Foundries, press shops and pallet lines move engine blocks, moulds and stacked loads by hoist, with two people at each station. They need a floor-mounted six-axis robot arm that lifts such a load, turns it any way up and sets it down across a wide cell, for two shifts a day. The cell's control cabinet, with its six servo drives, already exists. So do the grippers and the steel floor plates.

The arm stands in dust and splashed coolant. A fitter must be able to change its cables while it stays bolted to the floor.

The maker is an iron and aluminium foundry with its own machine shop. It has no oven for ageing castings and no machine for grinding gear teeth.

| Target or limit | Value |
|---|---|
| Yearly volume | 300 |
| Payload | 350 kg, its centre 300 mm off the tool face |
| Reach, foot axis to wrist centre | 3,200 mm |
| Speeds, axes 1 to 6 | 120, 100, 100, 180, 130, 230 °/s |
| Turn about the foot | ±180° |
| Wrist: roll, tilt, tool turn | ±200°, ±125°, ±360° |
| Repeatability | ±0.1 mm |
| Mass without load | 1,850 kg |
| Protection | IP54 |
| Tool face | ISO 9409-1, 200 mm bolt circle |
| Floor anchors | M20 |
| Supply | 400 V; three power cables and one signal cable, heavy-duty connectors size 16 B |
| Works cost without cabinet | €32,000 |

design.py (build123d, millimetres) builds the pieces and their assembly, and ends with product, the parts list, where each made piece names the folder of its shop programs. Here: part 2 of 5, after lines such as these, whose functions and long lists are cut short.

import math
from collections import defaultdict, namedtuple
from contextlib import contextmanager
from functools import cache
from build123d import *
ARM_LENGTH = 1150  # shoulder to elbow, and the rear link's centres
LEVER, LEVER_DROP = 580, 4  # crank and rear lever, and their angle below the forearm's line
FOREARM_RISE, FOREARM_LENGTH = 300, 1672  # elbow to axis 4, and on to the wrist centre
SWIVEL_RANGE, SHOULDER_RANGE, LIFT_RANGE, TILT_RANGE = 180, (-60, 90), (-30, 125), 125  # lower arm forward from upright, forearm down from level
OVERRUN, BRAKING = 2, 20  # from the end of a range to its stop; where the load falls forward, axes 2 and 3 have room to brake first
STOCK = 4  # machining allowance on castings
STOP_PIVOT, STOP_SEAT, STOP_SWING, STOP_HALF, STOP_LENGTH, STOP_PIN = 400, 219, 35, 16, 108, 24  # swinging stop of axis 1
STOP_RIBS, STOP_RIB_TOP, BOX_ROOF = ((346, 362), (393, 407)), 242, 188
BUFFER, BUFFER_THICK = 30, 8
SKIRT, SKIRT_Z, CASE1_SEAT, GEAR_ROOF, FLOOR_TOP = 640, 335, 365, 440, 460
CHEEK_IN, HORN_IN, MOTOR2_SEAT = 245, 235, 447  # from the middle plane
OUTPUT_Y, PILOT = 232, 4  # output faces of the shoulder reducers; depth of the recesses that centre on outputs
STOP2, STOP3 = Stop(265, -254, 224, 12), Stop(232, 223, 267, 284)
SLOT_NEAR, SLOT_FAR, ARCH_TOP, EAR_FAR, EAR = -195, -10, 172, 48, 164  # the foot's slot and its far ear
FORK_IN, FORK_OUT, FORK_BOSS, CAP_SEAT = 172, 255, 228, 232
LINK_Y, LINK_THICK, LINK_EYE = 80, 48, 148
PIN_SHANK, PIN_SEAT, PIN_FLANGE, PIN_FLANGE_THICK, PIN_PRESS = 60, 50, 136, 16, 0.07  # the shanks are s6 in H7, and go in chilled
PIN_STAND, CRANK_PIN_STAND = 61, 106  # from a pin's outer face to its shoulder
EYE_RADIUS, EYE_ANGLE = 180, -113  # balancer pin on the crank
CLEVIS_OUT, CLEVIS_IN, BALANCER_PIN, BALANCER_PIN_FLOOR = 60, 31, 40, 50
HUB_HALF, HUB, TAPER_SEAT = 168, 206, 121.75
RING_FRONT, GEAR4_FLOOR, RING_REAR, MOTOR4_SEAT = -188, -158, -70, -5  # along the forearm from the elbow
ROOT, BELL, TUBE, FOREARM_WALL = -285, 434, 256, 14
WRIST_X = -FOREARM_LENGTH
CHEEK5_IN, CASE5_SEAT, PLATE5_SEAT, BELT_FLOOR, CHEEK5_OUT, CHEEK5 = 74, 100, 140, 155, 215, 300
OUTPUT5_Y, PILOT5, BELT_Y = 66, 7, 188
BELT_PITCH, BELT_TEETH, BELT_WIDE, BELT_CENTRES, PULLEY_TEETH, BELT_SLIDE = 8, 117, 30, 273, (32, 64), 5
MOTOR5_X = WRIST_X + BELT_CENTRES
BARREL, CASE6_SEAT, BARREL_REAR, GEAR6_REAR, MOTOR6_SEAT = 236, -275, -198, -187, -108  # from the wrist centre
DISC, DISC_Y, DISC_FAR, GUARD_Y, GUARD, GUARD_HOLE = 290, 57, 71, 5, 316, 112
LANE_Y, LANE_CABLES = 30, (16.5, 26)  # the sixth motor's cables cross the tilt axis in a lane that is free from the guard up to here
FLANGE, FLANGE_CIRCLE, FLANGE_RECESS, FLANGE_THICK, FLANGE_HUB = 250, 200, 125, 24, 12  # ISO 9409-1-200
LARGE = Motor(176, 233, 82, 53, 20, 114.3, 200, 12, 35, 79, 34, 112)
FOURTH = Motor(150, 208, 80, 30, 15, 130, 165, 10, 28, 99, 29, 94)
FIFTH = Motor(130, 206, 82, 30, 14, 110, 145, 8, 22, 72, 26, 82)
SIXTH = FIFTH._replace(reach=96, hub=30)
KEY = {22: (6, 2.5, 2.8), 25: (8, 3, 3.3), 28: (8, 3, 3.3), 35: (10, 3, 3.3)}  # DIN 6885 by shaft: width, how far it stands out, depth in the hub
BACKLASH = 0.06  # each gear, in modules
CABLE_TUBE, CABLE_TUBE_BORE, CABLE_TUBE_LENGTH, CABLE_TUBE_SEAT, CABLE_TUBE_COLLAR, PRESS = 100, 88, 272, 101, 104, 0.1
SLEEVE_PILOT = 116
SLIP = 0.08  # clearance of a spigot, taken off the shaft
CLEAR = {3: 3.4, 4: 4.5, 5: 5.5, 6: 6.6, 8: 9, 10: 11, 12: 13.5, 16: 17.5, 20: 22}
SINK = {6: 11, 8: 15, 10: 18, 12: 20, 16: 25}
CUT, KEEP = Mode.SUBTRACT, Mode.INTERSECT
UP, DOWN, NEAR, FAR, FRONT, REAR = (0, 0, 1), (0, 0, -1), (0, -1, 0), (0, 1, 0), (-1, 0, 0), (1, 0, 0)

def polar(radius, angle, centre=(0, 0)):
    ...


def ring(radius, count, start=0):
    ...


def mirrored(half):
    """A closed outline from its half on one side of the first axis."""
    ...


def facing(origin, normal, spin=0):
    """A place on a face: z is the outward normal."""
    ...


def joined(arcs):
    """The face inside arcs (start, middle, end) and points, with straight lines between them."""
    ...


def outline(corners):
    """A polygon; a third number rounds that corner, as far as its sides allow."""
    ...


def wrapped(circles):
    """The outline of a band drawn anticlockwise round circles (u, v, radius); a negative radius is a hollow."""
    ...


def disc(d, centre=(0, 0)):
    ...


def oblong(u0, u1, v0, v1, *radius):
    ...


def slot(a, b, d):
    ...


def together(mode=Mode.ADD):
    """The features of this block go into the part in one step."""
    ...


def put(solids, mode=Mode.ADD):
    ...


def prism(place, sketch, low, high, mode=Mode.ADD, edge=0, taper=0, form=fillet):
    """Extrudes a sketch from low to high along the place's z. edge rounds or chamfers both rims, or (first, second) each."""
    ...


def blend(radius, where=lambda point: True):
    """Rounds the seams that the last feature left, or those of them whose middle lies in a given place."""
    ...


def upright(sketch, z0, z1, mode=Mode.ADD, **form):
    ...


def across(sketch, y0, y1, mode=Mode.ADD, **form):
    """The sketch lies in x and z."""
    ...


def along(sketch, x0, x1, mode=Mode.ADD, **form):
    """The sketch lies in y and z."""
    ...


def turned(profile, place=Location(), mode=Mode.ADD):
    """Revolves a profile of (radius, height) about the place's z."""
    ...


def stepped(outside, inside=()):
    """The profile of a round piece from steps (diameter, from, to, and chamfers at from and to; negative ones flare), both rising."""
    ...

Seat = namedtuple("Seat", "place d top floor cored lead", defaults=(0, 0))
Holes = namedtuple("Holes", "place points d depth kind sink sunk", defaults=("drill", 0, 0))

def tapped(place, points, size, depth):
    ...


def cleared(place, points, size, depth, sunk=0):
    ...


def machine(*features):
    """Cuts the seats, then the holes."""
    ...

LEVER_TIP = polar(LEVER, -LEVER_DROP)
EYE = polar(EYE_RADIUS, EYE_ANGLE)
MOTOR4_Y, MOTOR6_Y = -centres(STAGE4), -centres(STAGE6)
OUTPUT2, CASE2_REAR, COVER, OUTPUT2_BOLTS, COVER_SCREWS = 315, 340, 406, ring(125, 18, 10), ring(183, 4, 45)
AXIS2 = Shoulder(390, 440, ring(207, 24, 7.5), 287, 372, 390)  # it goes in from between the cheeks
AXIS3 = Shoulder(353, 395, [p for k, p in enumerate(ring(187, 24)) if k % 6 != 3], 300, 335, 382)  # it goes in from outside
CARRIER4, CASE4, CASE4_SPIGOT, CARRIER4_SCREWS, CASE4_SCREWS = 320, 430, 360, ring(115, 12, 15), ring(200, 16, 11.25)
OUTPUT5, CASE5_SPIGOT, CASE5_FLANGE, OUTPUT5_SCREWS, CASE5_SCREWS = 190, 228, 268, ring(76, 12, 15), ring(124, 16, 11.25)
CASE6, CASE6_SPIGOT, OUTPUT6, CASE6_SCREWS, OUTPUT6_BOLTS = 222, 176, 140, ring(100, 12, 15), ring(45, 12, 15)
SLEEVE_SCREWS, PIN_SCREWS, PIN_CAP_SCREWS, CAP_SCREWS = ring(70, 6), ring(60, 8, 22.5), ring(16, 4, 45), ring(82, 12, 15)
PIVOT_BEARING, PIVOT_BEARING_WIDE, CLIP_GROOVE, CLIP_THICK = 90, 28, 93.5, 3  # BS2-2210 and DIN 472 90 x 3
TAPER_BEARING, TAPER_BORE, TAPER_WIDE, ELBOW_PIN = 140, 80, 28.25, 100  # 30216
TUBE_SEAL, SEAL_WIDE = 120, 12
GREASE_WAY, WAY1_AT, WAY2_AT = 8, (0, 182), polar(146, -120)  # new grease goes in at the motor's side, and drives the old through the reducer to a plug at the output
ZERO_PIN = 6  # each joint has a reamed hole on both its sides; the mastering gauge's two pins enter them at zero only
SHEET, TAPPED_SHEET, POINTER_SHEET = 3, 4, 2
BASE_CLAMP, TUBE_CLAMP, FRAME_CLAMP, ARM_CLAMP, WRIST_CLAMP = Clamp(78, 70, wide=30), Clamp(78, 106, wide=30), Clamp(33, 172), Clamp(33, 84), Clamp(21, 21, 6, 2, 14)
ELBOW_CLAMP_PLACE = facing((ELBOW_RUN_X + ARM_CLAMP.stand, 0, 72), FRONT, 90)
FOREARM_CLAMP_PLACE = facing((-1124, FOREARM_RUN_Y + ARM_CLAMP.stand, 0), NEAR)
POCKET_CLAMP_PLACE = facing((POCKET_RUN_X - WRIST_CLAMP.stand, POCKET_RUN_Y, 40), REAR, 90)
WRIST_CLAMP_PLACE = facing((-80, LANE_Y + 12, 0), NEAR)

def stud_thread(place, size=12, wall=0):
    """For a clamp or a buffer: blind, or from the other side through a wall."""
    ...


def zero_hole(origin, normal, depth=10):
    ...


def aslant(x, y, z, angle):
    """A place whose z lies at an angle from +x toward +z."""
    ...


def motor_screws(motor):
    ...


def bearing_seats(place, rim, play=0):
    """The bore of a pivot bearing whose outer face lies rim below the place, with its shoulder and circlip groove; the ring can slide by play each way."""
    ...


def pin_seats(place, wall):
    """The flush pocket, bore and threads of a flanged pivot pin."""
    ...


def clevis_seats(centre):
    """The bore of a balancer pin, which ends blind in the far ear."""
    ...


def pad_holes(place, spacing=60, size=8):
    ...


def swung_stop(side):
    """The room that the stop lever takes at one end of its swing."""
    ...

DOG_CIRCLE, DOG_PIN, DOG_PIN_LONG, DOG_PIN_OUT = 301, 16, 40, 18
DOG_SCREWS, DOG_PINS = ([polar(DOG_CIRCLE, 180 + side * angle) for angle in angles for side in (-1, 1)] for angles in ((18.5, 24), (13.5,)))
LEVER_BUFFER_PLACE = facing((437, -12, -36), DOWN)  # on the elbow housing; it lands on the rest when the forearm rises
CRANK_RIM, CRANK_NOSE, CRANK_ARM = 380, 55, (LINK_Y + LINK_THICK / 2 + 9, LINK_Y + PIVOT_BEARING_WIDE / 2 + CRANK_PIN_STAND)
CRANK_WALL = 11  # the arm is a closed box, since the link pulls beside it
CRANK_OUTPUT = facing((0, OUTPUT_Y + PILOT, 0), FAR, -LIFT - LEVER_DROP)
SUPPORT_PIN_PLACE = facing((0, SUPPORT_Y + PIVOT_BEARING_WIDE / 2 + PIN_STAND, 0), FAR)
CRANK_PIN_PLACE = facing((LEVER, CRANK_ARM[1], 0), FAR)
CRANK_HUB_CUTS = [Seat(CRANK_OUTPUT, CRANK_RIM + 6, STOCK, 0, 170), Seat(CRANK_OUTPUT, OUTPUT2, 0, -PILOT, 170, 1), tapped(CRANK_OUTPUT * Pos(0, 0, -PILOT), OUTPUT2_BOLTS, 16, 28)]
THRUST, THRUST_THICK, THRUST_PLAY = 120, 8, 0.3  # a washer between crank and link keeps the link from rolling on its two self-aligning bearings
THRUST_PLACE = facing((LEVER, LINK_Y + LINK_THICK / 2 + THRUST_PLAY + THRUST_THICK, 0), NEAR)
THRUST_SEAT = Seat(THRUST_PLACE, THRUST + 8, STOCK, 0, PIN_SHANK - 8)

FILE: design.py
CRANK_LUGS = (STOP3.forward - LIFT_RANGE[1] - BRAKING + LEVER_DROP, STOP3.back - LIFT_RANGE[0] + OVERRUN + LEVER_DROP)  # the angles of the faces that meet the bumpers
CLEVIS_FRONT, CLEVIS_TOP, CLEVIS_BRIDGE = (-111, -96), (-48, -76), 26  # the flat top that joins its ears
CRANK_PRINTS = (330, 440)
CRANK_ZERO_PLACE = aslant(0, 224, 0, 180 + LEVER_DROP) * Pos(0, 0, CRANK_RIM / 2 + 3)
CRANK_ZERO = Holes(CRANK_ZERO_PLACE, [(0, 0)], ZERO_PIN, 10, "ream")
CRANK_LIFTING_HOLE = tapped(facing((0, 182, 0), NEAR), [polar(166, -131)], 10, 22)  # for a lifting eye
CRANK_NOSE_CUTS = pin_seats(SUPPORT_PIN_PLACE, SUPPORT_PIN_PLACE.position.Y - CRANK_NOSE)
CRANK_TIP_CUTS = pin_seats(CRANK_PIN_PLACE, CRANK_ARM[1] - THRUST_PLACE.position.Y)
CRANK_CLEVIS_CUTS = clevis_seats(EYE)
OIL3_Y = 132
OIL3_PLACE = CRANK_OUTPUT * Pos(*WAY2_AT, OIL3_Y - OUTPUT_Y - PILOT) * Rot(180, 0, 0)
OIL3_HOLES = [tapped(OIL3_PLACE, [(0, 0)], 12, 18), Holes(OIL3_PLACE, [(0, 0)], GREASE_WAY, OUTPUT_Y - OIL3_Y)]  # from the way through the reducer, between its O-rings


@cache
def crank_casting():
    axis, face, nose = facing((0, 0, 0), FAR), OUTPUT_Y + PILOT + STOCK, SUPPORT_PIN_PLACE.position.Y
    on_top = Pos(*CLEVIS_FRONT) * Rot(0, 0, math.degrees(math.atan2(CLEVIS_TOP[1] - CLEVIS_FRONT[1], CLEVIS_TOP[0] - CLEVIS_FRONT[0])))  # u along the clevis's top
    ear = wrapped([(*EYE, 58), (28, -56, 0), (*CLEVIS_TOP, 0), (*tuple((on_top * Pos(7, -7)).position)[:2], 7)])
    root = wrapped([(-56, -130, 30), (20, -66, 0), (-48, -84, 0), (-86, -108, 7)])  # where the far ear runs out on the bell
    with BuildPart(mode=Mode.PRIVATE) as clevis:
        across(ear, -CLEVIS_OUT, CLEVIS_OUT + 8, edge=(3, 0), form=chamfer)
        loft([Plane.XZ.offset(-y) * section for y, section in ((CLEVIS_OUT + 8, ear), (186, root))])
        across(on_top * outline([(-100, -200), (200, -200), (200, 40), (80, 40), (80, -CLEVIS_BRIDGE), (-100, -CLEVIS_BRIDGE)]), -CLEVIS_IN, CLEVIS_IN, CUT, edge=4, form=chamfer)
        across(disc(EAR + 16), -CLEVIS_OUT, CRANK_NOSE, CUT)  # passes the lower arm's ear
    with BuildPart(mode=Mode.PRIVATE) as box_room:
        across(outline(mirrored([(60, 95), (LEVER - 74, 76, 24)])), CRANK_ARM[0] + CRANK_WALL, CRANK_ARM[1] - CRANK_WALL, edge=7, form=chamfer)
        turned([(0, 100), (114, 100), (194, 208), (0, 208)], axis, CUT)
    with BuildPart() as crank:
        with together():
            turned([(0, CRANK_NOSE), (110, CRANK_NOSE), (113, CRANK_NOSE + 3), (116, 118, 150), (180, 198), (180, 208), (CRANK_RIM / 2 - 2, 208), (CRANK_RIM / 2, 210), (CRANK_RIM / 2, face), (0, face)], axis)
            across(wrapped([(60, 0, 108), (LEVER, 0, 84)]), *CRANK_ARM, edge=5, form=chamfer)
            put([clevis.part])
            across(disc(76, EYE), -CLEVIS_IN - 6, -CLEVIS_OUT - STOCK)
            prism(OIL3_PLACE, disc(34), -52, 0, edge=(0, 4))  # boss for a grease plug
            prism(THRUST_PLACE, disc(THRUST + 4), -8, STOCK)
            prism(CRANK_ZERO_PLACE, oblong(-14, 14, -9, 9, 3), -8, 0)
            for angle, way in zip(CRANK_LUGS, (-1, 1)):
                across(Rot(0, 0, angle) * outline([(166, 0), (STOP3.radius + 20, 0, 5), (STOP3.radius + 20, way * 26, 16), (128, way * 116)]), CRANK_ARM[1] - 1, OUTPUT_Y + 3, edge=2, form=chamfer)
        with together(CUT):
            turned([(0, nose), (76, nose), (86, nose + 8), (100, 128), (142, 180), (142, 189), (136, 195), (85, 195), (85, face), (0, face)], axis)
            prism(Pos(0, 128, 0) * aslant(0, 0, 0, EYE_ANGLE), oblong(-28, 28, -34, 34, 16), 80, 162, taper=5)  # hollows the clevis's root
            put([box_room.part])
            for x in CRANK_PRINTS:
                across(disc(50, (x, 0)), CRANK_ARM[1] - 2 * CRANK_WALL, CRANK_ARM[1] + 1)
            for x in (0, LEVER):
                across(disc(PIN_SHANK - 8, (x, 0)), CRANK_NOSE - 1, CRANK_ARM[1] + 1)
            prism(CRANK_LIFTING_HOLE.place, disc(20, *CRANK_LIFTING_HOLE.points), 0, 30)
        prism(OIL3_PLACE, disc(28), -70, -10)  # the grease way crosses the bell
    return crank.part


@cache
def make_crank():
    with BuildPart() as crank:
        add(crank_casting())
        machine(*CRANK_HUB_CUTS, *CRANK_NOSE_CUTS, *CRANK_TIP_CUTS, THRUST_SEAT, *CRANK_CLEVIS_CUTS, *OIL3_HOLES, CRANK_ZERO, CRANK_LIFTING_HOLE)
    return crank.part


# ---------------------------------------------------------------- rear link
LINK_NEAR, LINK_FAR = LINK_Y - LINK_THICK / 2, LINK_Y + LINK_THICK / 2
LINK_BOSSES = [ARM_LENGTH - z for z in (181, 239, 374, 432, 567, 702, 760)]
LINK_HOLES = tapped(facing((0, LINK_NEAR - 7, 0), NEAR), [(0, z) for z in LINK_BOSSES], 8, 12)
LINK_EYES = [facing((0, LINK_FAR, z), FAR) for z in (0, ARM_LENGTH)]
LINK_CUTS = [cut for eye in LINK_EYES for cut in (Seat(eye, 128, STOCK, 0, 72), *bearing_seats(eye, (LINK_THICK - PIVOT_BEARING_WIDE) / 2))]


@cache
def rear_link_casting():
    waist = [(side * (42 + 2400), ARM_LENGTH / 2 + 135, -2400) for side in (1, -1)]
    shape = wrapped([(0, 0, LINK_EYE / 2), waist[0], (0, ARM_LENGTH, LINK_EYE / 2), waist[1]])
    with BuildPart() as link:
        for y in (LINK_NEAR, LINK_FAR):
            across(shape, LINK_Y, y, taper=2, edge=(0, 5))
        across(slot((0, 140), (0, ARM_LENGTH - 140), 52), LINK_FAR, LINK_FAR - 22, CUT, taper=6, edge=(0, 8))
        for z in LINK_BOSSES:
            across(disc(32, (0, z)), LINK_NEAR + 2, LINK_NEAR - 7, taper=10, edge=(0, 3))
        for z in (0, ARM_LENGTH):
            across(disc(124, (0, z)), LINK_FAR, LINK_FAR + STOCK, taper=5)
            across(disc(72, (0, z)), LINK_NEAR, LINK_FAR + STOCK, CUT)
    return link.part


@cache
def make_rear_link():
    with BuildPart() as link:
        add(rear_link_casting())
        machine(*LINK_CUTS, LINK_HOLES)
    return link.part


# ---------------------------------------------------------------- elbow housing
AXIS4 = (0, FOREARM_RISE)
RING_FACE, RING_BACK = facing((RING_FRONT, *AXIS4), FRONT), facing((RING_REAR, *AXIS4), REAR)
GEAR_ROOM, GEAR_COVER_THICK, GEAR_CASE_FOOT = 256, 15, 137
GEAR_COVER_SCREWS = [polar(147, angle) for angle in (-125, -75, -25, 25, 75, 125)]
GEAR_COVER_DOWELS, DOWEL, DOWEL_LONG, DOWEL_OUT = [(145, 0), (-147, 54)], 8, 24, 10
CARRIER4_HOLES = cleared(facing((GEAR4_FLOOR - STOCK, *AXIS4), REAR), CARRIER4_SCREWS, 12, GEAR4_FLOOR - STOCK - RING_FRONT - PILOT)
ELBOW_FRONT_CUTS = [Seat(RING_FACE, 436, STOCK, 0, 172), Seat(RING_FACE, CARRIER4, 0, -PILOT, 172, 1), Seat(facing((GEAR4_FLOOR, *AXIS4), FRONT), GEAR_ROOM - 5, STOCK, -STOCK, 172)]
ELBOW_REAR_HOLES = [tapped(RING_BACK, GEAR_COVER_SCREWS, 8, 19), Holes(RING_BACK, GEAR_COVER_DOWELS, DOWEL, DOWEL_LONG - DOWEL_OUT + 2, "ream")]
LEVER_NEAR, LEVER_FAR, LEVER_SLOT = LINK_Y - PIVOT_BEARING_WIDE / 2 - PIN_STAND, 134, (LINK_NEAR - 9, LINK_FAR + 6)
LEVER_PIN_PLACE = facing((LEVER_TIP[0], LEVER_NEAR, LEVER_TIP[1]), NEAR, 22.5)
LEVER_CUTS = pin_seats(LEVER_PIN_PLACE, LEVER_FAR - LEVER_NEAR)  # one bore through both ears
LEVER_WALL, LEVER_PRINT = 12, (168, -10)  # the lever is a closed box; its core's print is in the floor
ELBOW_WAIST = [(40, -110, 50, 112), (105, -164, 24, 116), (160, -170, -24, 150), (225, -170, -77, 190), (300, -170, -80, 207)]  # height, front, back, half width
NAPE, NAPE_AT = 56, (-20, 180)  # radius and centre of the blend in which the ring's back runs out into the lever
OIL4_PLACE = facing((-110, 0, FOREARM_RISE + 252), UP)
OIL4_HOLES = [tapped(OIL4_PLACE, [(0, 0)], 12, 18), Holes(OIL4_PLACE, [(0, 0)], 10.2, 130)]
CHANNEL_HALF, TAPER_ROOM = 84, 12
TAPER_PLUG_PLACES = [facing((0, side * CHANNEL_HALF, 0), (0, -side, 0)) for side in (-1, 1)]  # grease for the tapered bearings
ELBOW_THROUGH_HOLES = [stud_thread(ELBOW_CLAMP_PLACE), *[stud_thread(place, wall=TAPER_SEAT - TAPER_ROOM - CHANNEL_HALF) for place in TAPER_PLUG_PLACES]]
ELBOW_SMALL_HOLES = [stud_thread(LEVER_BUFFER_PLACE, 8), zero_hole((-178, 212, FOREARM_RISE), FAR)]


def hub_cuts(side):
    face = facing((0, side * HUB_HALF, 0), (0, side, 0))
    return [Seat(face, HUB - 16, STOCK, 0, TAPER_BEARING - 8), Seat(face, TAPER_BEARING, 0, TAPER_SEAT - HUB_HALF, 124, 1)]


def gear_case(grow=0):
    """Round the fourth centre gear and its pinion, about the forearm's axis."""
    return wrapped([(0, 0, 160 + grow), (MOTOR4_Y, 0, 78 + grow)])

@cache
def elbow_housing_casting():
    axis, rear = facing((0, *AXIS4), REAR), RING_REAR + STOCK
    lever = wrapped([(*LEVER_TIP, 82), (535, 160, -115), (236, 186, 22), (10, 114, 20), (10, -44, 40)])
    hub = [(HUB / 2 - 10, HUB_HALF + STOCK), (HUB / 2 - 10, HUB_HALF - 3), (HUB / 2 - 3, HUB_HALF - 3), (HUB / 2, HUB_HALF - 6), (HUB / 2 + 6, 96)]
    roof = [(512, 22), (200, -152)]  # of the link's slot
    with BuildPart(mode=Mode.PRIVATE) as lever_room:
        across(outline([(96, -36, 12), (128, -79, 12), (416, -98, 12), (472, -10), (472, 44, 12), (416, 85, 12), (238, 195, 12), (96, 150, 12)]), -150, LEVER_FAR - 14)
        upright(outline([(90, -128), (111, -128, 20), (440, LEVER_NEAR + 42), (480, LEVER_NEAR + 42), (480, 200), (90, 200)]), -200, 300, KEEP)
        across(outline([*[(x, z + 1.15 * LEVER_WALL) for x, z in roof], (roof[0][0], -200)]), LEVER_SLOT[0] - LEVER_WALL, LEVER_FAR + 20, CUT, edge=(8, 0), form=chamfer)
        upright(disc(76, LEVER_PRINT), -120, -60)
    with BuildPart(mode=Mode.PRIVATE) as waist:
        loft([Pos(0, 0, z) * oblong(front, back, -half, half, 24) for z, front, back, half in ELBOW_WAIST])
    with BuildPart(mode=Mode.PRIVATE) as nape:  # it lies back from the gear cover's seat, so that the cutter leaves no notch in the neck
        across(slot(NAPE_AT, (NAPE_AT[0], FOREARM_RISE), 2 * NAPE), -230, 230)
        across(oblong(NAPE_AT[0] - NAPE, NAPE_AT[0], NAPE_AT[1] - NAPE, FOREARM_RISE), -CHANNEL_HALF, CHANNEL_HALF)
        along(Pos(*AXIS4) * gear_case(), -140, rear, CUT)
    with BuildPart() as elbow:
        across(lever, -150, LEVER_FAR, edge=(0, 5), form=chamfer)
        upright(outline([(-60, -146), (110, -146, 100), (425, LEVER_NEAR + 18, 60), (700, LEVER_NEAR + 18), (700, 200), (-60, 200)]), -200, 300, KEEP)
        with together():
            across(wrapped([(*LEVER_TIP, 81), (527, 76, -26), (456, 68, 42), (445, -45, 30)]), LEVER_NEAR + 30, LEVER_NEAR, edge=(0, 2), form=chamfer)
            across(outline([(420, -36, 3), (456, -36), (474, -44, 20), (512, -66), (506, -30), (520, 2), (420, 6, 4)]), LEVER_NEAR + 10, LEVER_NEAR - 12, edge=(0, 3))  # stop lug, and its rib to the eye
            across(oblong(420, 456, -36, 6, 4), LEVER_NEAR + 10, LEVER_NEAR - 33, edge=(0, 3))
            across(slot((470, -62), (492, -60), 22), LEVER_NEAR + 10, LEVER_NEAR - 15, edge=(0, 6))  # bead at the rib's foot
            across(outline([(-172, 200), (-172, 66, 16), (-62, -86, 20), (60, -60), (60, 134), (-80, 134), (-80, 200)]), -102, 102, edge=10)  # neck
            turned([(0, HUB_HALF + STOCK), *mirrored(hub), (0, -HUB_HALF - STOCK)], facing((0, 0, 0), FAR))
            put([waist.part])
            turned([(0, RING_FRONT - STOCK), (212, RING_FRONT - STOCK), (212, -124, 25), (182, -76, 10), (0, -76)], axis)
            along(Pos(*AXIS4) * gear_case(), -140, rear)
            prism(OIL4_PLACE, disc(50), -70, 0, edge=(0, 6))
            prism(facing((-166, -213, FOREARM_RISE), NEAR), oblong(-16, 12, -24, 24, 4), -10, 0)  # pad for the zero mark
        with together(CUT):
            turned([(0, RING_FRONT - STOCK), (86, RING_FRONT - STOCK), (86, GEAR4_FLOOR), (GEAR_ROOM / 2 - 2, GEAR4_FLOOR), (GEAR_ROOM / 2, GEAR4_FLOOR + 2), (GEAR_ROOM / 2, rear), (0, rear)], axis)
            along(disc(76, (MOTOR4_Y, FOREARM_RISE)), -128, rear, edge=(4, 0), form=chamfer)
            across(outline([(-215, 70), (-160, 72, 12), (-136, 130, 12), (-45, 148, 15), (-30, 260), (ELBOW_CLAMP_PLACE.position.X, 260), (ELBOW_CLAMP_PLACE.position.X, -40, 40), (120, -100, 12), (120, -150), (-110, -150)]), -CHANNEL_HALF, CHANNEL_HALF, edge=6, form=chamfer)  # the harness swings in here
            put([nape.part, lever_room.part])
            for inside, outside, back in ((146, 200, -126), (150, 186, -104)):  # the ring is hollow
                prism(axis, (disc(2 * outside) - disc(2 * inside)) & outline([(0, 0), *[polar(400, angle) for angle in (-150, -77, -3, 70)]]), back - 42, back)
            across(outline([(700, 140), (roof[0][0] - 12, 140), (*roof[0], 18), roof[1], (200, -200), (700, -200)]), *LEVER_SLOT, edge=4, form=chamfer)
            across(outline([(428, -66, 10), (498, -82, 10), (498, 9, 8), (428, -30, 10)]), LEVER_NEAR + 20, LINK_Y, edge=(4, 0), form=chamfer)  # keeps the near ear thin behind the lug
            for side in (-1, 1):
                turned(stepped([(124, TAPER_SEAT - TAPER_ROOM, TAPER_SEAT + STOCK, 4, 0), (TAPER_BEARING - 8, TAPER_SEAT + STOCK, 180)]), facing((0, 0, 0), (0, side, 0)))
            across(disc(PIN_SHANK - 8, LEVER_TIP), -10, LEVER_FAR + 1)
    return elbow.part


@cache
def make_elbow_housing():
    with BuildPart() as elbow:
        add(elbow_housing_casting())
        along(Pos(*AXIS4) * gear_case(1), RING_REAR, RING_REAR + STOCK, CUT)
        machine(*ELBOW_FRONT_CUTS, *ELBOW_REAR_HOLES, CARRIER4_HOLES, *hub_cuts(-1), *hub_cuts(1), *LEVER_CUTS, *OIL4_HOLES, *ELBOW_THROUGH_HOLES, *ELBOW_SMALL_HOLES)
    return elbow.part


# ---------------------------------------------------------------- forearm
ROOT_FACE, BULKHEAD = facing((ROOT, 0, 0), REAR), facing((ROOT - 23, 0, 0), REAR)
FOREARM_ROOT_CUTS = [Seat(ROOT_FACE, BELL + 6, STOCK, 0, CASE4_SPIGOT - 8), Seat(ROOT_FACE, CASE4_SPIGOT, 0, -20, CASE4_SPIGOT - 16, 1), Seat(BULKHEAD, TUBE_SEAL, 0, -SEAL_WIDE, CABLE_TUBE + 6, 1), tapped(ROOT_FACE, CASE4_SCREWS, 12, 33)]
CASE5_PLACE, CHEEK5_FACE = facing((WRIST_X, CASE5_SEAT, 0), NEAR), facing((WRIST_X, CHEEK5_OUT, 0), FAR)
BELT_COVER_SCREWS = [*[polar(139, angle) for angle in (72, 115, 158, -158, -115, -72)], *[(u, s * v) for u, v in ((160, 111), (BELT_CENTRES, 112), (BELT_CENTRES + 101, 49)) for s in (-1, 1)]]
PLATE5_SCREWS = [(u, v) for u in (-76, 76) for v in (-30, 30)]
FOREARM_CHEEK_CUTS = [Seat(CASE5_PLACE, CASE5_FLANGE + 2, STOCK, 0, CASE5_SPIGOT - 8), Seat(CASE5_PLACE, CASE5_SPIGOT, 0, CASE5_SEAT - BELT_FLOOR, CASE5_SPIGOT - 8, 1), tapped(CASE5_PLACE, CASE5_SCREWS, 10, 27), tapped(CHEEK5_FACE, BELT_COVER_SCREWS, 6, 15)]
NECK_ROOM = 90  # half the width between the two walls that pass the fifth motor and carry the wrist
PLATE5, PLATE5_THICK = (-88, 88, -67, 67, 20), 12
PLATE5_POCKET = (-90 - BELT_SLIDE, 90 + BELT_SLIDE, -70, 70, 21)  # where the fifth motor's plate slides
PLATE5_SLOTS = facing((MOTOR5_X, BELT_FLOOR, 0), FAR)
TENSION_LUG = 18  # a screw through it draws the plate away from the wrist
TENSION_HOLE = cleared(facing((MOTOR5_X + PLATE5[1] + 13 + TENSION_LUG, PLATE5_SEAT - PLATE5_THICK / 2, 0), REAR), [(0, 0)], 6, TENSION_LUG + 8)
POINTER_PLACE = facing((-302, -CASE4 / 2 - 1, 0), NEAR)  # the reducer's case backs the pointer's tongue
POINTER_SCREWS = [(0, -24), (0, 24)]
FOREARM_BOSSES = (-1064, -578)
FOREARM_SIDE_PAD = facing((-1220, -122, 0), NEAR, 90)
FOREARM_TOP_PADS = [facing((x, 0, TUBE / 2 + 12), UP, 90) for x in (-1062, -667)]
FOREARM_JIG_HOLES = [tapped(POINTER_PLACE, POINTER_SCREWS, 5, 11), pad_holes(FOREARM_SIDE_PAD, 50), *[pad_holes(place, 40) for place in FOREARM_TOP_PADS], stud_thread(POCKET_CLAMP_PLACE, WRIST_CLAMP.stud),
                     zero_hole((ROOT - 12, BELL / 2, 0), FAR), zero_hole((WRIST_X, CASE5_SEAT + 14, CHEEK5 / 2), UP)]
FOREARM_CLAMP_HOLE = stud_thread(FOREARM_CLAMP_PLACE, wall=46)


def plate_slot(centre, d):
    return slot((centre[0] - BELT_SLIDE, centre[1]), (centre[0] + BELT_SLIDE, centre[1]), d)


def belt_case(inset=0):
    """The rim of the belt's room, about the wrist centre."""
    return wrapped([(0, 0, CHEEK5 / 2 - inset), (190, -520, -398 - inset), (BELT_CENTRES, 0, 124 - inset), (190, 520, -398 - inset)])


def belt_room():
    """The floor of the belt's room, about the wrist centre."""
    return wrapped([(0, 0, CHEEK5 / 2 - 23), (215, -430, NECK_ROOM - 430), (BELT_CENTRES + 11, 0, NECK_ROOM), (215, 430, NECK_ROOM - 430)])


@cache
def forearm_casting():
    axis, r, w = facing((0, 0, 0), REAR), TUBE / 2, FOREARM_WALL
    cheek = wrapped([(WRIST_X, 0, CHEEK5 / 2), (WRIST_X + 190, -520, -398), (MOTOR5_X, 0, 128), (-1092, 0, 74), (MOTOR5_X, 0, 128), (WRIST_X + 190, 520, -398)])
    with BuildPart() as forearm:
        across(cheek, -10, CHEEK5_OUT - 3)
        upright(outline([(-1900, -20), (-1900, 230), (-1292, 230, 200), (-1012, 84), (-992, -20)]), -200, 200, KEEP)
        turned([(0, -1452), (r - 8, -1452), (r, -1342, 500), (r, -500, 330), (BELL / 2, -328, 70), (BELL / 2, ROOT + STOCK), (0, ROOT + STOCK)], axis)
        upright(outline([(-1900, CHEEK5_IN), (-1440, CHEEK5_IN, 60), (-1258, -104, 260), (-1162, -r - 6), (-1162, -200), (-1900, -200)]), -200, 200, CUT)
        with together():
            across(Pos(WRIST_X, 0) * belt_case(1), CHEEK5_OUT - 20, CHEEK5_OUT + STOCK)
            for x in FOREARM_BOSSES:
                across(oblong(x - 104, x + 104, -82, 82, 74), -80, -140, taper=13, edge=(0, 5))
            prism(FOREARM_SIDE_PAD, slot((-25, 0), (25, 0), 28), -22, 0, edge=(0, 3))
            for place in FOREARM_TOP_PADS:
                prism(place, slot((-20, 0), (20, 0), 30), -22, 0, edge=(0, 4))
            prism(POINTER_PLACE, oblong(-14, 14, -38, 38, 4), -12, 0)
            for side in (-1, 1):  # stop lugs
                across(outline([(-1657, side * 147), (-1560, side * 152, 4), (-1552, side * 118), (-1612, side * 126)]), CHEEK5_IN + 2, CHEEK5_IN + 34)
        with together(CUT):
            turned([(0, -1302), (70, -1302), (r - w, -1162), (r - w, -535), (r - w + 19, -452), (184, -348), (184, ROOT - 47), (178, ROOT - 41), (CABLE_TUBE / 2 + 3, ROOT - 41), (CABLE_TUBE / 2 + 3, ROOT - 23),
                    (CASE4_SPIGOT / 2 - 8, ROOT - 23), (CASE4_SPIGOT / 2 - STOCK, ROOT - 16), (CASE4_SPIGOT / 2 - STOCK, ROOT + STOCK), (0, ROOT + STOCK)], axis)
            for x in FOREARM_BOSSES:
                across(oblong(x - 82, x + 82, -60, 60, 54), -60, -127, edge=(0, 7), form=chamfer)
            across(oblong(-1524, -1250, -NECK_ROOM, NECK_ROOM, 88), -140, PLATE5_SEAT - STOCK)  # pocket of the fifth motor
            across(wrapped([(-1302, 0, 70), (-1192, 0, 66)]), 40, 128, edge=(0, 10))
            across(disc(112, (-1212, 0)), 60, 240)  # core print
            across(Pos(WRIST_X, 0) * belt_room(), BELT_FLOOR, 240, edge=(5, 0))  # narrow behind the large pulley, so that the neck's walls stay thick
            turned(stepped([(CASE5_FLANGE + 6, 60, CASE5_SEAT - STOCK), (CASE5_SPIGOT - 8, CASE5_SEAT - STOCK, 240)]), facing((WRIST_X, 0, 0), FAR))
            across(plate_slot((MOTOR5_X, 0), 94), 100, 240)
            across(slot((-1262, -56), (-1262, 56), 44), 120, 185)  # pockets that keep the cheek's walls even
            for side in (-1, 1):
                across(disc(36, (-1534, side * 76)), CASE5_SEAT + 12, 160)
            prism(POINTER_PLACE, oblong(-17, 24, -40, 40), 0, 5)
        with together():
            prism(FOREARM_CLAMP_PLACE, disc(32), -FOREARM_CLAMP_HOLE.depth, 0)
            prism(POCKET_CLAMP_PLACE, disc(20), -16, 0)
            prism(TENSION_HOLE.place, oblong(-11, 12, -14, 14, 4), -TENSION_LUG, 0)
    return forearm.part


@cache
def make_forearm():
    with BuildPart() as forearm:
        add(forearm_casting())
        prism(CHEEK5_FACE, belt_case(-2), 0, STOCK, CUT)
        across(Pos(MOTOR5_X, 0) * oblong(*PLATE5_POCKET), PLATE5_SEAT - STOCK, PLATE5_SEAT, CUT)
        with together(CUT):
            for centre in PLATE5_SCREWS:
                prism(PLATE5_SLOTS, plate_slot(centre, CLEAR[8]), PLATE5_SEAT - BELT_FLOOR, 0)
        machine(*FOREARM_ROOT_CUTS, *FOREARM_CHEEK_CUTS, TENSION_HOLE, *FOREARM_JIG_HOLES, FOREARM_CLAMP_HOLE)
    return forearm.part


# ---------------------------------------------------------------- wrist body
BARREL_FACE, GEAR6_FACE, DISC_FACE = facing((CASE6_SEAT, 0, 0), FRONT), facing((GEAR6_REAR, 0, 0), REAR), facing((0, OUTPUT5_Y + PILOT5, 0), FAR)
ADAPTER_PILOT, ADAPTER_ROUND, PINION6_ROOM = 110, 126, 58
ADAPTER_SCREWS = [(u, side * v) for u, v in ((14, 72), (-20, 76), (-54, 74)) for side in (-1, 1)]
WRIST_FRONT_CUTS = [Seat(BARREL_FACE, BARREL + 6, STOCK, 0, CASE6_SPIGOT - 8), Seat(BARREL_FACE, CASE6_SPIGOT, 0, -54, CASE6_SPIGOT - 8, 1),
                    Seat(BARREL_FACE, ADAPTER_PILOT, -54, CASE6_SEAT - GEAR6_REAR - STOCK, ADAPTER_PILOT - 8), tapped(BARREL_FACE, CASE6_SCREWS, 10, 27),
                    Seat(BARREL_FACE * Pos(0, 0, CASE6_SEAT - GEAR6_REAR), ADAPTER_ROUND + 6, 0, -STOCK, ADAPTER_PILOT - 8)]  # the adapter's seat, where the disc overhangs it
ADAPTER_THREADS = tapped(GEAR6_FACE, ADAPTER_SCREWS, 8, 19)
OUTPUT5_HOLES = cleared(facing((0, LANE_Y, 0), NEAR), OUTPUT5_SCREWS, 12, OUTPUT5_Y - LANE_Y, 16)
DISC_RING = 216
WRIST_DISC_CUTS = [Seat(DISC_FACE, DISC_RING + 4, STOCK, 0, OUTPUT5 - 8), Seat(DISC_FACE, OUTPUT5, 0, -PILOT5, 70, 1)]
GUARD_HOLES = tapped(OUTPUT5_HOLES.place, [(-86, -44), (-86, 44)], 5, 12)  # the guard's posts stand near the barrel's axis, where the forearm's cables never come
TILT_BUFFER_PLACES = [Rot(90 - 90 * side, 0, 0) * aslant(-213, side * 92, 66, 35) for side in (-1, 1)]  # they meet the flanks of the forearm's cheek
WRIST_JIG_HOLES = [ADAPTER_THREADS, stud_thread(WRIST_CLAMP_PLACE, WRIST_CLAMP.stud), *[stud_thread(place, 8) for place in TILT_BUFFER_PLACES],
                   zero_hole((0, DISC_Y + 6, DISC / 2), UP), zero_hole((CASE6_SEAT + 12, BARREL / 2, 0), FAR)]


def adapter_ears(grow=0):
    """Round the adapter's screws and the sixth pinion, in y and z."""
    a, b, c, d, e, f = ((*point, 14 + grow) for point in ADAPTER_SCREWS)
    return wrapped([a, b, d, f, (MOTOR6_Y, 0, 58 + grow), e, c])


def adapter_outline(grow=0):
    return adapter_ears(grow) + disc(ADAPTER_ROUND + 2 * grow)


@cache
def wrist_body_casting():
    axis, r, far = facing((0, 0, 0), REAR), BARREL / 2, DISC_FAR
    scoop = outline([(-216, -200), (-208, -76, 60), (-118, -12, 160), (-86, LANE_Y, 40), (0, LANE_Y, 40), (50, DISC_Y + 6), (50, -200)])
    with BuildPart(mode=Mode.PRIVATE) as hollow:  # the body stays solid on the disc's side, where the load bends it flatwise
        turned([(0, BARREL_REAR), (r - 18, BARREL_REAR), (r - 12, BARREL_REAR + 6), (r + 4, -40), (0, -40)], axis)
        upright(oblong(BARREL_REAR, 0, LANE_Y, BARREL), -BARREL, BARREL, CUT)
    with BuildPart() as wrist:
        turned([(0, CASE6_SEAT - STOCK), (r, CASE6_SEAT - STOCK), (r - 2, -208, 800), (DISC / 2 + 3, -10, 150), (DISC / 2 - 10, 46), (0, 46)], axis)
        upright(scoop, -BARREL, BARREL, CUT)
        blend(4, lambda p: p.X < 30)
        with together(CUT):
            put([hollow.part])
            across(outline(mirrored([(-192, 0), (-192, 40, 60), (-269, 150), (200, 150)])), far, 160)  # passes the forearm's cheek at full tilt
        with together():
            across(disc(DISC), DISC_Y, far, edge=(2, 0), form=chamfer)
            across(disc(184), LANE_Y, DISC_Y + 4, edge=(3, 0), form=chamfer)
            across(disc(DISC_RING), DISC_Y + 4, OUTPUT5_Y + PILOT5 + STOCK)
            along(adapter_outline(), CASE6_SEAT + 56, GEAR6_REAR + STOCK)
            for place in TILT_BUFFER_PLACES:
                prism(place, disc(BUFFER + 4), -24, 0)
        with together(CUT):
            along(disc(CASE6_SPIGOT - 8), CASE6_SEAT - STOCK, CASE6_SEAT + 54)
            along(disc(ADAPTER_PILOT - 8), CASE6_SEAT, GEAR6_REAR + STOCK)
            along(adapter_outline(3), GEAR6_REAR + STOCK, GEAR6_REAR + 56, edge=(0, 8), form=chamfer)
            along(disc(PINION6_ROOM, (MOTOR6_Y, 0)), -222, GEAR6_REAR + STOCK)
            across(disc(70), 30, 80)
            across(disc(OUTPUT5 - 8), OUTPUT5_Y + STOCK, 80)
            prism(WRIST_CLAMP_PLACE, disc(32), 0, 14, edge=(3, 0), form=chamfer)
            for place in TILT_BUFFER_PLACES:
                prism(place, disc(BUFFER + 3), 0, 6)
    return wrist.part


@cache
def make_wrist_body():
    with BuildPart() as wrist:
        add(wrist_body_casting())
        prism(GEAR6_FACE, adapter_ears(0.5) - oblong(LANE_Y, BARREL, -BARREL, BARREL), 0, STOCK, CUT)
        machine(*WRIST_FRONT_CUTS, *WRIST_DISC_CUTS, OUTPUT5_HOLES, GUARD_HOLES, *WRIST_JIG_HOLES)
    return wrist.part


# ---------------------------------------------------------------- covers and adapters that carry motors
def square(side, radius, centre=(0, 0)):
    return Pos(*centre) * oblong(-side / 2, side / 2, -side / 2, side / 2, radius)


def motor_seats(place, motor, depth, cored):
    """The recess for a motor's spigot, and the threads of its screws."""
    return [Seat(place, motor.spigot, 0, -7, cored, 1), tapped(place, motor_screws(motor), motor.screw, depth)]


COVER_TOP, COVER_PAD = 425, facing((0, 0, MOTOR2_SEAT), UP)
COVER_PAD_CUTS = motor_seats(COVER_PAD, LARGE, 26, 70)
COVER_PLUG_HOLE = Holes(facing((0, 0, COVER_TOP), UP), [(112, 0)], 12, 22, "tap", 22, 2)  # grease in, behind the motor


def cover_foot_cuts(case):
    foot = facing((0, 0, case.cover_seat), DOWN)
    return [Seat(foot, COVER + 4, STOCK, 0, CASE2_REAR - 8), Seat(foot, CASE2_REAR, 0, case.cover_seat - case.end - 2, CASE2_REAR - 8, 1)]


def cover_holes(case):
    """The screws lie sunk in the cover's bevel, so that it comes off at any angle of the arm"""
    return cleared(facing((0, 0, COVER_TOP - 7), UP), COVER_SCREWS, 10, COVER_TOP - 7 - case.cover_seat, 22)


def cover_casting(case):
    foot = case.cover_seat - STOCK
    with BuildPart() as cover:
        turned([(CASE2_REAR / 2 - 3, foot), (COVER / 2 - 1, foot), (COVER / 2 - 3, 403, 6), (153, COVER_TOP, 20), (34, COVER_TOP), (35, 408, 5), (146, 408, 20), (CASE2_REAR / 2 - 5, 396, 10)])
        prism(COVER_PAD, square(188, 16) - disc(70), -24, STOCK, taper=1.5)
    return cover.part


def motor_cover(case):
    with BuildPart() as cover:
        add(cover_casting(case))
        prism(COVER_PAD, square(200, 1), 0, STOCK, CUT)
        machine(*cover_foot_cuts(case), *COVER_PAD_CUTS, cover_holes(case), COVER_PLUG_HOLE)
    return cover.part


def make_shoulder_cover():
    return motor_cover(AXIS2)


def make_crank_cover():
    return motor_cover(AXIS3)


GEAR_COVER_TOP = RING_REAR + GEAR_COVER_THICK
GEAR_COVER_FOOT, GEAR_COVER_FACE = facing((RING_REAR, 0, 0), FRONT), facing((GEAR_COVER_TOP, 0, 0), REAR)
MOTOR4_PLACE = facing((MOTOR4_SEAT, MOTOR4_Y, 0), REAR)
GEAR_COVER_HOLES = Holes(GEAR_COVER_FACE * Pos(0, 0, STOCK), GEAR_COVER_SCREWS, CLEAR[8], GEAR_COVER_THICK + STOCK, "drill", 18, STOCK)
GEAR_COVER_CUTS = [*motor_seats(MOTOR4_PLACE, FOURTH, 20, 68), Seat(GEAR_COVER_FACE, CABLE_TUBE_COLLAR + 2, MOTOR4_SEAT - GEAR_COVER_TOP + STOCK, 0, CABLE_TUBE - 8), Seat(GEAR_COVER_FACE, CABLE_TUBE_SEAT, 0, -GEAR_COVER_THICK, CABLE_TUBE - 8, 1), GEAR_COVER_HOLES]
GEAR_COVER_PLUG = GEAR_COVER_FACE * Pos(95, -40)  # lets the air out
GEAR_COVER_PLUG_CUTS = [Seat(GEAR_COVER_PLUG, 22, STOCK, 0), tapped(GEAR_COVER_PLUG, [(0, 0)], 12, GEAR_COVER_THICK)]
GEAR_COVER_DOWEL_HOLES = Holes(GEAR_COVER_FOOT, [(u, -v) for u, v in GEAR_COVER_DOWELS], DOWEL + 0.1, DOWEL_OUT + 1.5, "ream")


@cache
def gear_cover_casting():
    with BuildPart() as cover:
        with together():
            along(gear_case(-1), RING_REAR - STOCK, GEAR_COVER_TOP + 2, edge=(0, 4))
            along(disc(144, (MOTOR4_Y, 0)), RING_REAR, MOTOR4_SEAT - 4)
            prism(MOTOR4_PLACE, square(FOURTH.side, 12), -20, STOCK, edge=(3, 0))
            across(oblong(RING_REAR + 2, MOTOR4_SEAT - 30, -22, 22, 4), MOTOR4_Y - 60, MOTOR4_Y - 79, edge=(0, 2))  # pad on the motor's neck
            across(outline([(RING_REAR + 2, 150), (RING_REAR + 2, 172, 4), (46, 141, 3), (43, 131, 3), (GEAR_COVER_TOP, 156, 8), (GEAR_COVER_TOP, 150)]), -52, -4)  # a hood over the harness's loop
            across(outline([(GEAR_COVER_TOP, 96), (GEAR_COVER_TOP, 160), (40, 135)]), -16, -6)
        with together(CUT):
            along(disc(68, (MOTOR4_Y, 0)), RING_REAR - 10, MOTOR4_SEAT + STOCK)
            along(disc(CABLE_TUBE - 8), RING_REAR - 10, MOTOR4_SEAT)
    return cover.part


@cache
def make_gear_cover():
    with BuildPart() as cover:
        add(gear_cover_casting())
        with together(CUT):
            prism(MOTOR4_PLACE, square(160, 1), 0, STOCK)
            along(gear_case(2), RING_REAR - STOCK, RING_REAR)
        machine(*GEAR_COVER_CUTS, GEAR_COVER_DOWEL_HOLES, *GEAR_COVER_PLUG_CUTS)
    return cover.part


ADAPTER_THICK, SPIGOT_LONG = 20, 6
ADAPTER_FOOT, MOTOR6_PLACE = facing((GEAR6_REAR, 0, 0), FRONT), facing((MOTOR6_SEAT, MOTOR6_Y, 0), REAR)
ADAPTER_GROOVE, GROOVE_WIDE, GROOVE_DEEP = (58.2, 34.7), 3.4, 2  # the middle of the O-ring's groove, round the spigot and round the pinion
ADAPTER_HOLES = Holes(facing((GEAR6_REAR + ADAPTER_THICK + STOCK, 0, 0), REAR), ADAPTER_SCREWS, CLEAR[8], ADAPTER_THICK + STOCK, "drill", 16, STOCK)
ADAPTER_CUTS = [*motor_seats(MOTOR6_PLACE, SIXTH, 16, 56), ADAPTER_HOLES]
ADAPTER_BOSSES = tapped(facing((-132, MOTOR6_Y - 68, 0), NEAR), [(0, -30), (0, 30)], 6, 10)
OIL6_PLACES = [facing((-158, MOTOR6_Y - 65, 0), NEAR), facing((-140, MOTOR6_Y, 62), UP)]  # grease in, and air out on top
OIL6_HOLES = [hole for place in OIL6_PLACES for hole in (tapped(place, [(0, 0)], 8, 15), Holes(place, [(0, 0)], 5, 38))]


def adapter_groove(grow=0):
    return wrapped([(y, 0, radius + grow) for y, radius in zip((0, MOTOR6_Y), ADAPTER_GROOVE)])


@cache
def wrist_adapter_casting():
    top = GEAR6_REAR + ADAPTER_THICK
    with BuildPart() as adapter:
        with together():
            along(adapter_ears(-1), GEAR6_REAR - STOCK, top + 2, edge=(0, 4))
            along(disc(ADAPTER_ROUND - 2), GEAR6_REAR - SPIGOT_LONG, top + 6, edge=(0, 4))
            along(disc(112, (MOTOR6_Y, 0)), GEAR6_REAR, MOTOR6_SEAT - 4)
            prism(MOTOR6_PLACE, square(SIXTH.side, 12), -16, STOCK, edge=(3, 0))
            for u, v in ADAPTER_BOSSES.points:
                prism(ADAPTER_BOSSES.place, slot((u, v), (u + 12, v), 24), -26, 0, edge=(0, 3))
            for place in OIL6_PLACES:
                prism(place, disc(18), -13, 0, edge=(0, 2))
        with together(CUT):
            along(disc(56, (MOTOR6_Y, 0)), GEAR6_REAR - 10, MOTOR6_SEAT + STOCK)
            along(disc(100), GEAR6_REAR - 10, top - 4, edge=(0, 5))
    return adapter.part


@cache
def make_wrist_adapter():
    with BuildPart() as adapter:
        add(wrist_adapter_casting())
        with together(CUT):
            prism(MOTOR6_PLACE, square(140, 1), 0, STOCK)
            turned(stepped([(300, 0, SPIGOT_LONG)], [(ADAPTER_PILOT - SLIP, 0, SPIGOT_LONG, 0, -1)]), ADAPTER_FOOT)
        prism(ADAPTER_FOOT, adapter_groove(GROOVE_WIDE / 2) - adapter_groove(-GROOVE_WIDE / 2), -GROOVE_DEEP, 0, CUT)
        machine(*ADAPTER_CUTS, ADAPTER_BOSSES, *OIL6_HOLES)
    return adapter.part


PLATE5_TOP = facing((0, 0, PLATE5_THICK), UP)
PLATE5_CUTS = [Seat(PLATE5_TOP, FIFTH.spigot, 0, -PLATE5_THICK, 0, 1), tapped(PLATE5_TOP, motor_screws(FIFTH) + PLATE5_SCREWS, 8, PLATE5_THICK)]
TENSION_THREAD = tapped(facing((PLATE5[1], 0, PLATE5_THICK / 2), REAR), [(0, 0)], 6, 24)


@cache
def make_motor_plate():
    with BuildPart() as plate:
        upright(oblong(*PLATE5), 0, PLATE5_THICK)
        machine(*PLATE5_CUTS, TENSION_THREAD)
    return plate.part


# ---------------------------------------------------------------- stops of axis 1
# The dog's wedge carries the lever over the middle, so that the axis turns a full circle, and then presses it flat against a wall. The drive's peak torque makes that 45 kN, with 130 N/mm2 on the flats.
# After a blow at speed, dog and lever are renewed.
STOP_HUB, STOP_THICK, STOP_HEAD, STOP_HEAD_THICK = 48, 30, 32, 4
DOG_THICK, DOG_INSIDE, DOG_OUTSIDE, DOG_NOSE, DOG_FOOT, DOG_HALF, DOG_WING = 24, 282, 318, 343, 231, 22, 140
DOG_TOP = facing((0, 0, SKIRT_Z), UP)
DOG_HOLES = cleared(facing((0, 0, SKIRT_Z - DOG_THICK), DOWN), DOG_SCREWS, 12, DOG_THICK, 13)
DOG_PIN_HOLES = Holes(DOG_TOP, DOG_PINS, DOG_PIN + 0.1, DOG_THICK, "ream")
DOG_ZERO = zero_hole((-DOG_NOSE, 0, DOG_FOOT + 12), FRONT)


@cache
def stop_dog_casting():
    under, top = SKIRT_Z - DOG_THICK, SKIRT_Z + STOCK
    wedge = oblong(-DOG_NOSE, -DOG_INSIDE - 2, -DOG_HALF, DOG_HALF) - [Rot(0, 0, side * (SWIVEL_RANGE + OVERRUN)) * swung_stop(side) for side in (-1, 1)]
    with BuildPart(mode=Mode.PRIVATE) as nose:
        upright(wedge, DOG_FOOT, under + 12)
        across(outline([(-DOG_NOSE - 5, 268), (5 - DOG_OUTSIDE, under + 16), (-DOG_NOSE - 5, under + 16)]), -DOG_WING, DOG_WING, CUT)
    with BuildPart() as dog:
        along(outline([(-v, u, *r) for u, v, *r in mirrored([(DOG_FOOT, DOG_HALF), (under, DOG_HALF, 38), (under, DOG_WING, 3), (top, DOG_WING)])]), -DOG_NOSE, -220)
        upright(disc(2 * DOG_OUTSIDE) - disc(2 * DOG_INSIDE), DOG_FOOT, top, KEEP)
        add(nose.part)
    return dog.part


@cache
def make_stop_dog():
    with BuildPart() as dog:
        add(stop_dog_casting())
        upright(oblong(-DOG_NOSE, -220, -DOG_WING, DOG_WING), SKIRT_Z, SKIRT_Z + STOCK, CUT)
        machine(DOG_HOLES, DOG_PIN_HOLES, DOG_ZERO)
    return dog.part


STOP_TOP = facing((0, 0, STOP_THICK), UP)
STOP_RECESS, STOP_BORE = Seat(STOP_TOP, STOP_HEAD + 2, 0, -STOP_HEAD_THICK), Seat(STOP_TOP, STOP_PIN + 1, 0, -STOP_THICK)


def stop_outline(grow=0, neck_radius=20, corner=5):
    neck, tip = -math.sqrt((STOP_HUB / 2 + neck_radius) ** 2 - (STOP_HALF + neck_radius) ** 2) - 0.1, corner - STOP_LENGTH
    necks = [(neck, side * (STOP_HALF + neck_radius), grow - neck_radius) for side in (1, -1)]
    return wrapped([(0, 0, STOP_HUB / 2 + grow), necks[0], (tip, STOP_HALF - corner, corner + grow), (tip, corner - STOP_HALF, corner + grow), necks[1]])


@cache
def make_stop_lever():
    with BuildPart() as lever:
        upright(stop_outline(), 0, STOP_THICK)
        machine(STOP_RECESS)
        machine(STOP_BORE)
    return lever.part


STOP_JOURNAL = STOP_THICK - STOP_HEAD_THICK + 0.4
STOP_PIN_TOP = STOP_JOURNAL + STOP_HEAD_THICK
STOP_PIN_OUTSIDE = [(STOP_PIN + 0.04, BOX_ROOF - STOP_SEAT, 0, 1.5, 0), (STOP_BORE.d - SLIP, 0, STOP_JOURNAL, 0, 0), (STOP_HEAD, STOP_JOURNAL, STOP_PIN_TOP, 0, 1)]
STOP_PIN_THREAD = tapped(facing((0, 0, STOP_PIN_TOP), UP), [(0, 0)], 10, 20)  # for the puller, when the lever is renewed


@cache
def make_stop_pin():
    with BuildPart() as pin:
        turned(stepped(STOP_PIN_OUTSIDE))
        machine(STOP_PIN_THREAD)
    return pin.part


# ---------------------------------------------------------------- pins, tube and tool flange
TOP_FACE = facing((0, 0, 0), UP)
PIN_CAP, PIN_CAP_THICK = 62, 12
PIN_CAP_OUTSIDE = [(PIN_CAP, 0, PIN_CAP_THICK, 0.5, 1)]
PIN_CAP_HOLES = cleared(facing((0, 0, PIN_CAP_THICK), UP), PIN_CAP_SCREWS, 8, PIN_CAP_THICK)
# The lever's pin runs on through its bearing into a bush, which is pressed into the far ear and clamps the bearing
BUSH_DEEP = 28
BUSH_LONG = BUSH_DEEP + PIN_CAP_THICK
LEVER_BUSH_OUTSIDE, LEVER_BUSH_INSIDE = [(PIN_SHANK + PIN_PRESS, 0, BUSH_LONG, 1, 1)], [(PIN_SEAT, 0, BUSH_DEEP, 1, 0), (0, BUSH_DEEP, BUSH_LONG)]
LEVER_BUSH_HOLES = cleared(facing((0, 0, BUSH_LONG), UP), PIN_CAP_SCREWS, 8, PIN_CAP_THICK)

Pin = namedtuple("Pin", "stand seat")  # the seat ends short of what is screwed to it, so that this clamps the bearing
PIVOT_PIN, CRANK_PIN, LEVER_PIN = Pin(PIN_STAND, PIVOT_BEARING_WIDE - 0.5), Pin(CRANK_PIN_STAND, PIVOT_BEARING_WIDE - 0.5), Pin(PIN_STAND, PIVOT_BEARING_WIDE + BUSH_DEEP - 1)
PIVOT_PIN_HOLES = Holes(TOP_FACE, PIN_SCREWS, CLEAR[8], PIN_FLANGE_THICK, "drill", 16, 8)


def pin_outside(pin):
    return [(PIN_SEAT + 0.01, -sum(pin), -pin.stand, 1, 0), (PIN_SHANK + PIN_PRESS, -pin.stand, -PIN_FLANGE_THICK, 1, 0), (PIN_FLANGE, -PIN_FLANGE_THICK, 0, 0, 1)]


def pin_threads(pin):
    return tapped(facing((0, 0, -sum(pin)), DOWN), PIN_CAP_SCREWS, 8, 24)


@cache
def flanged_pin(pin):
    with BuildPart() as piece:
        turned(stepped(pin_outside(pin)))
        with together(CUT):
            for u, v in PIN_SCREWS:  # the heads lie in open notches
                upright(slot((u, v), (1.3 * u, 1.3 * v), PIVOT_PIN_HOLES.sink), -PIVOT_PIN_HOLES.sunk, 0)
        machine(PIVOT_PIN_HOLES._replace(sink=0), pin_threads(pin))
    return piece.part


@cache
def make_lever_bush():
    with BuildPart() as bush:
        turned(stepped(LEVER_BUSH_OUTSIDE, LEVER_BUSH_INSIDE))
        machine(LEVER_BUSH_HOLES)
    return bush.part


@cache
def make_pin_cap():
    with BuildPart() as cap:
        turned(stepped(PIN_CAP_OUTSIDE))
        machine(PIN_CAP_HOLES)
    return cap.part


SHIM = 1  # under each pin's cap; it is chosen in steps of 0.1 to preload the tapered bearings
CAP, CAP_THICK, CAP_SUNK, ELBOW_CAP = 186, FORK_OUT - CAP_SEAT - SHIM, 12, 140
ELBOW_SHOULDER = TAPER_SEAT + TAPER_WIDE - FORK_OUT
ELBOW_PIN_OUTSIDE = [(TAPER_BORE + 0.01, ELBOW_SHOULDER - 26, ELBOW_SHOULDER, 1, 0), (ELBOW_PIN - SLIP, ELBOW_SHOULDER, -CAP_THICK, 1.5, 0), (CAP, -CAP_THICK, -CAP_SUNK), (ELBOW_CAP, -CAP_SUNK, -SHEET, 0, 0.5)]
ELBOW_PIN_HOLLOW = (50, -92, -SHEET)  # a cap shuts it
ELBOW_CAP_THREADS = tapped(TOP_FACE * Pos(0, 0, -SHEET), ring(62, 8, 22.5), 5, 11)
ELBOW_PIN_HOLES = cleared(TOP_FACE * Pos(0, 0, -CAP_SUNK), CAP_SCREWS, 10, CAP_THICK - CAP_SUNK)
ELBOW_PIN_JACKS = tapped(TOP_FACE * Pos(0, 0, -CAP_SUNK), ring(83, 2), 10, CAP_THICK - CAP_SUNK)  # two screws in these draw the pin out


@cache
def make_elbow_pin():
    with BuildPart() as pin:
        turned(stepped(ELBOW_PIN_OUTSIDE))
        turned(stepped([ELBOW_PIN_HOLLOW]), mode=CUT)
        machine(ELBOW_PIN_HOLES, ELBOW_PIN_JACKS, ELBOW_CAP_THREADS)
    return pin.part


BALANCER_PIN_HEAD, BALANCER_PIN_PROUD = 6, 0.5  # the screw draws the pin onto the floor of its bore; the head stands clear, so that the ears aren't bent
BALANCER_PIN_LONG = CLEVIS_OUT + BALANCER_PIN_FLOOR + BALANCER_PIN_PROUD
BALANCER_PIN_OUTSIDE = [(BALANCER_PIN - SLIP, -BALANCER_PIN_LONG, 0, 1, 0), (72, 0, BALANCER_PIN_HEAD, 0, 1)]
BALANCER_PIN_INSIDE = [(CLEAR[12], -BALANCER_PIN_LONG, -7), (SINK[12], -7, BALANCER_PIN_HEAD)]


@cache
def make_balancer_pin():
    with BuildPart() as pin:
        turned(stepped(BALANCER_PIN_OUTSIDE, BALANCER_PIN_INSIDE))
    return pin.part


CABLE_TUBE_OUTSIDE = [(CABLE_TUBE, -CABLE_TUBE_LENGTH, -GEAR_COVER_THICK, 1.5, 0), (CABLE_TUBE_SEAT + PRESS, -GEAR_COVER_THICK, 0, (CABLE_TUBE_SEAT + PRESS - CABLE_TUBE) / 2, 0), (CABLE_TUBE_COLLAR, 0, 4)]
CABLE_TUBE_INSIDE = [(CABLE_TUBE_BORE, -CABLE_TUBE_LENGTH, 4, 2, 2)]


@cache
def make_cable_tube():
    with BuildPart() as tube:
        turned(stepped(CABLE_TUBE_OUTSIDE, CABLE_TUBE_INSIDE))
    return tube.part


FLANGE_PILOT, FLANGE_LONG = 60, FLANGE_THICK + FLANGE_HUB
FLANGE_OUTSIDE = [(OUTPUT6 - 2, -FLANGE_LONG, -FLANGE_THICK, 1, 0), (FLANGE, -FLANGE_THICK, 0, 1, 2)]
FLANGE_INSIDE = [(FLANGE_PILOT, -FLANGE_LONG, 4 - FLANGE_LONG, 0.5, 0), (0, 4 - FLANGE_LONG, -8), (FLANGE_RECESS, -8, 0, 0, 1)]
TOOL_PIN, *TOOL_SCREWS = ring(FLANGE_CIRCLE / 2, 12, 15)  # ISO 9409-1: a pin hole 12 H7, and threads M12
FLANGE_BACK = facing((0, 0, -FLANGE_THICK), DOWN)
FLANGE_HOLES = [tapped(FLANGE_BACK, TOOL_SCREWS, 12, FLANGE_THICK), Holes(FLANGE_BACK, [TOOL_PIN], 12, FLANGE_THICK, "ream"), tapped(facing((0, 0, -FLANGE_LONG), DOWN), OUTPUT6_BOLTS, 10, 21)]
FLANGE_ZERO = zero_hole((FLANGE / 2, 0, -FLANGE_THICK / 2), REAR)
FLANGE_FLAT = 122.5  # on the rim, opposite the zero hole


@cache
def make_tool_flange():
    with BuildPart() as flange:
        turned(stepped(FLANGE_OUTSIDE, FLANGE_INSIDE))
        upright(oblong(-FLANGE, -FLANGE_FLAT, -FLANGE, FLANGE), -FLANGE_THICK, 0, CUT)
        machine(*FLANGE_HOLES, FLANGE_ZERO)
    return flange.part


# ---------------------------------------------------------------- spur gears
def gear_outline(module, teeth):
    """Involute teeth of 20 degrees; the first stands on the first axis."""
    # The flanks stay as hobbed and hardened, with backlash for the quench, where a gear grinder would finish them
    pitch = module * teeth / 2
    base, root, tip = pitch * math.cos(math.radians(20)), pitch - 1.25 * module, pitch + module

    def half_tooth(radius):
        involute = lambda r: math.tan(math.acos(base / r)) - math.acos(base / r)
        return math.degrees((math.pi / 2 - BACKLASH) / teeth + involute(pitch) - involute(max(radius, base)))

    start = max(base, pitch - module)
    flank = (start, (start + tip) / 2, tip)
    arcs = []
    for middle in (360 * k / teeth for k in range(teeth)):
        rise, fall = ([Vector(polar(r, middle + way * half_tooth(r))) for r in radii] for way, radii in ((-1, flank), (1, flank[::-1])))
        feet = [(Vector(polar(root, middle + way * (half_tooth(start) + 14 / teeth))),) for way in (-1, 1)]
        arcs += [feet[0], tuple(rise), tuple(fall), feet[1]]
    return joined(arcs)


def keyed_bore(shaft, length):
    """Cuts a bore with its keyway to DIN 6885."""
    wide, _, deep = KEY[shaft]
    with together(CUT):
        turned(stepped([(shaft, 0, length, -0.5, 0)]))
        upright(oblong(0, shaft / 2 + deep, -wide / 2, wide / 2), 0, length)


def keyed_gear(module, teeth, motor):
    with BuildPart() as gear:
        upright(gear_outline(module, teeth), 0, motor.hub)
        keyed_bore(motor.shaft, motor.hub)
    return gear.part


def centre_gear_holes(stage):
    return cleared(facing((0, 0, stage.wide), UP), SLEEVE_SCREWS, 8, stage.wide, stage.wide - 19)


def centre_gear(stage):
    with BuildPart() as gear:
        upright(gear_outline(stage.module, stage.wheel), 0, stage.wide)
        turned(stepped([(SLEEVE_PILOT, 0, stage.wide, -1, -1)]), mode=CUT)
        machine(centre_gear_holes(stage))
    return gear.part
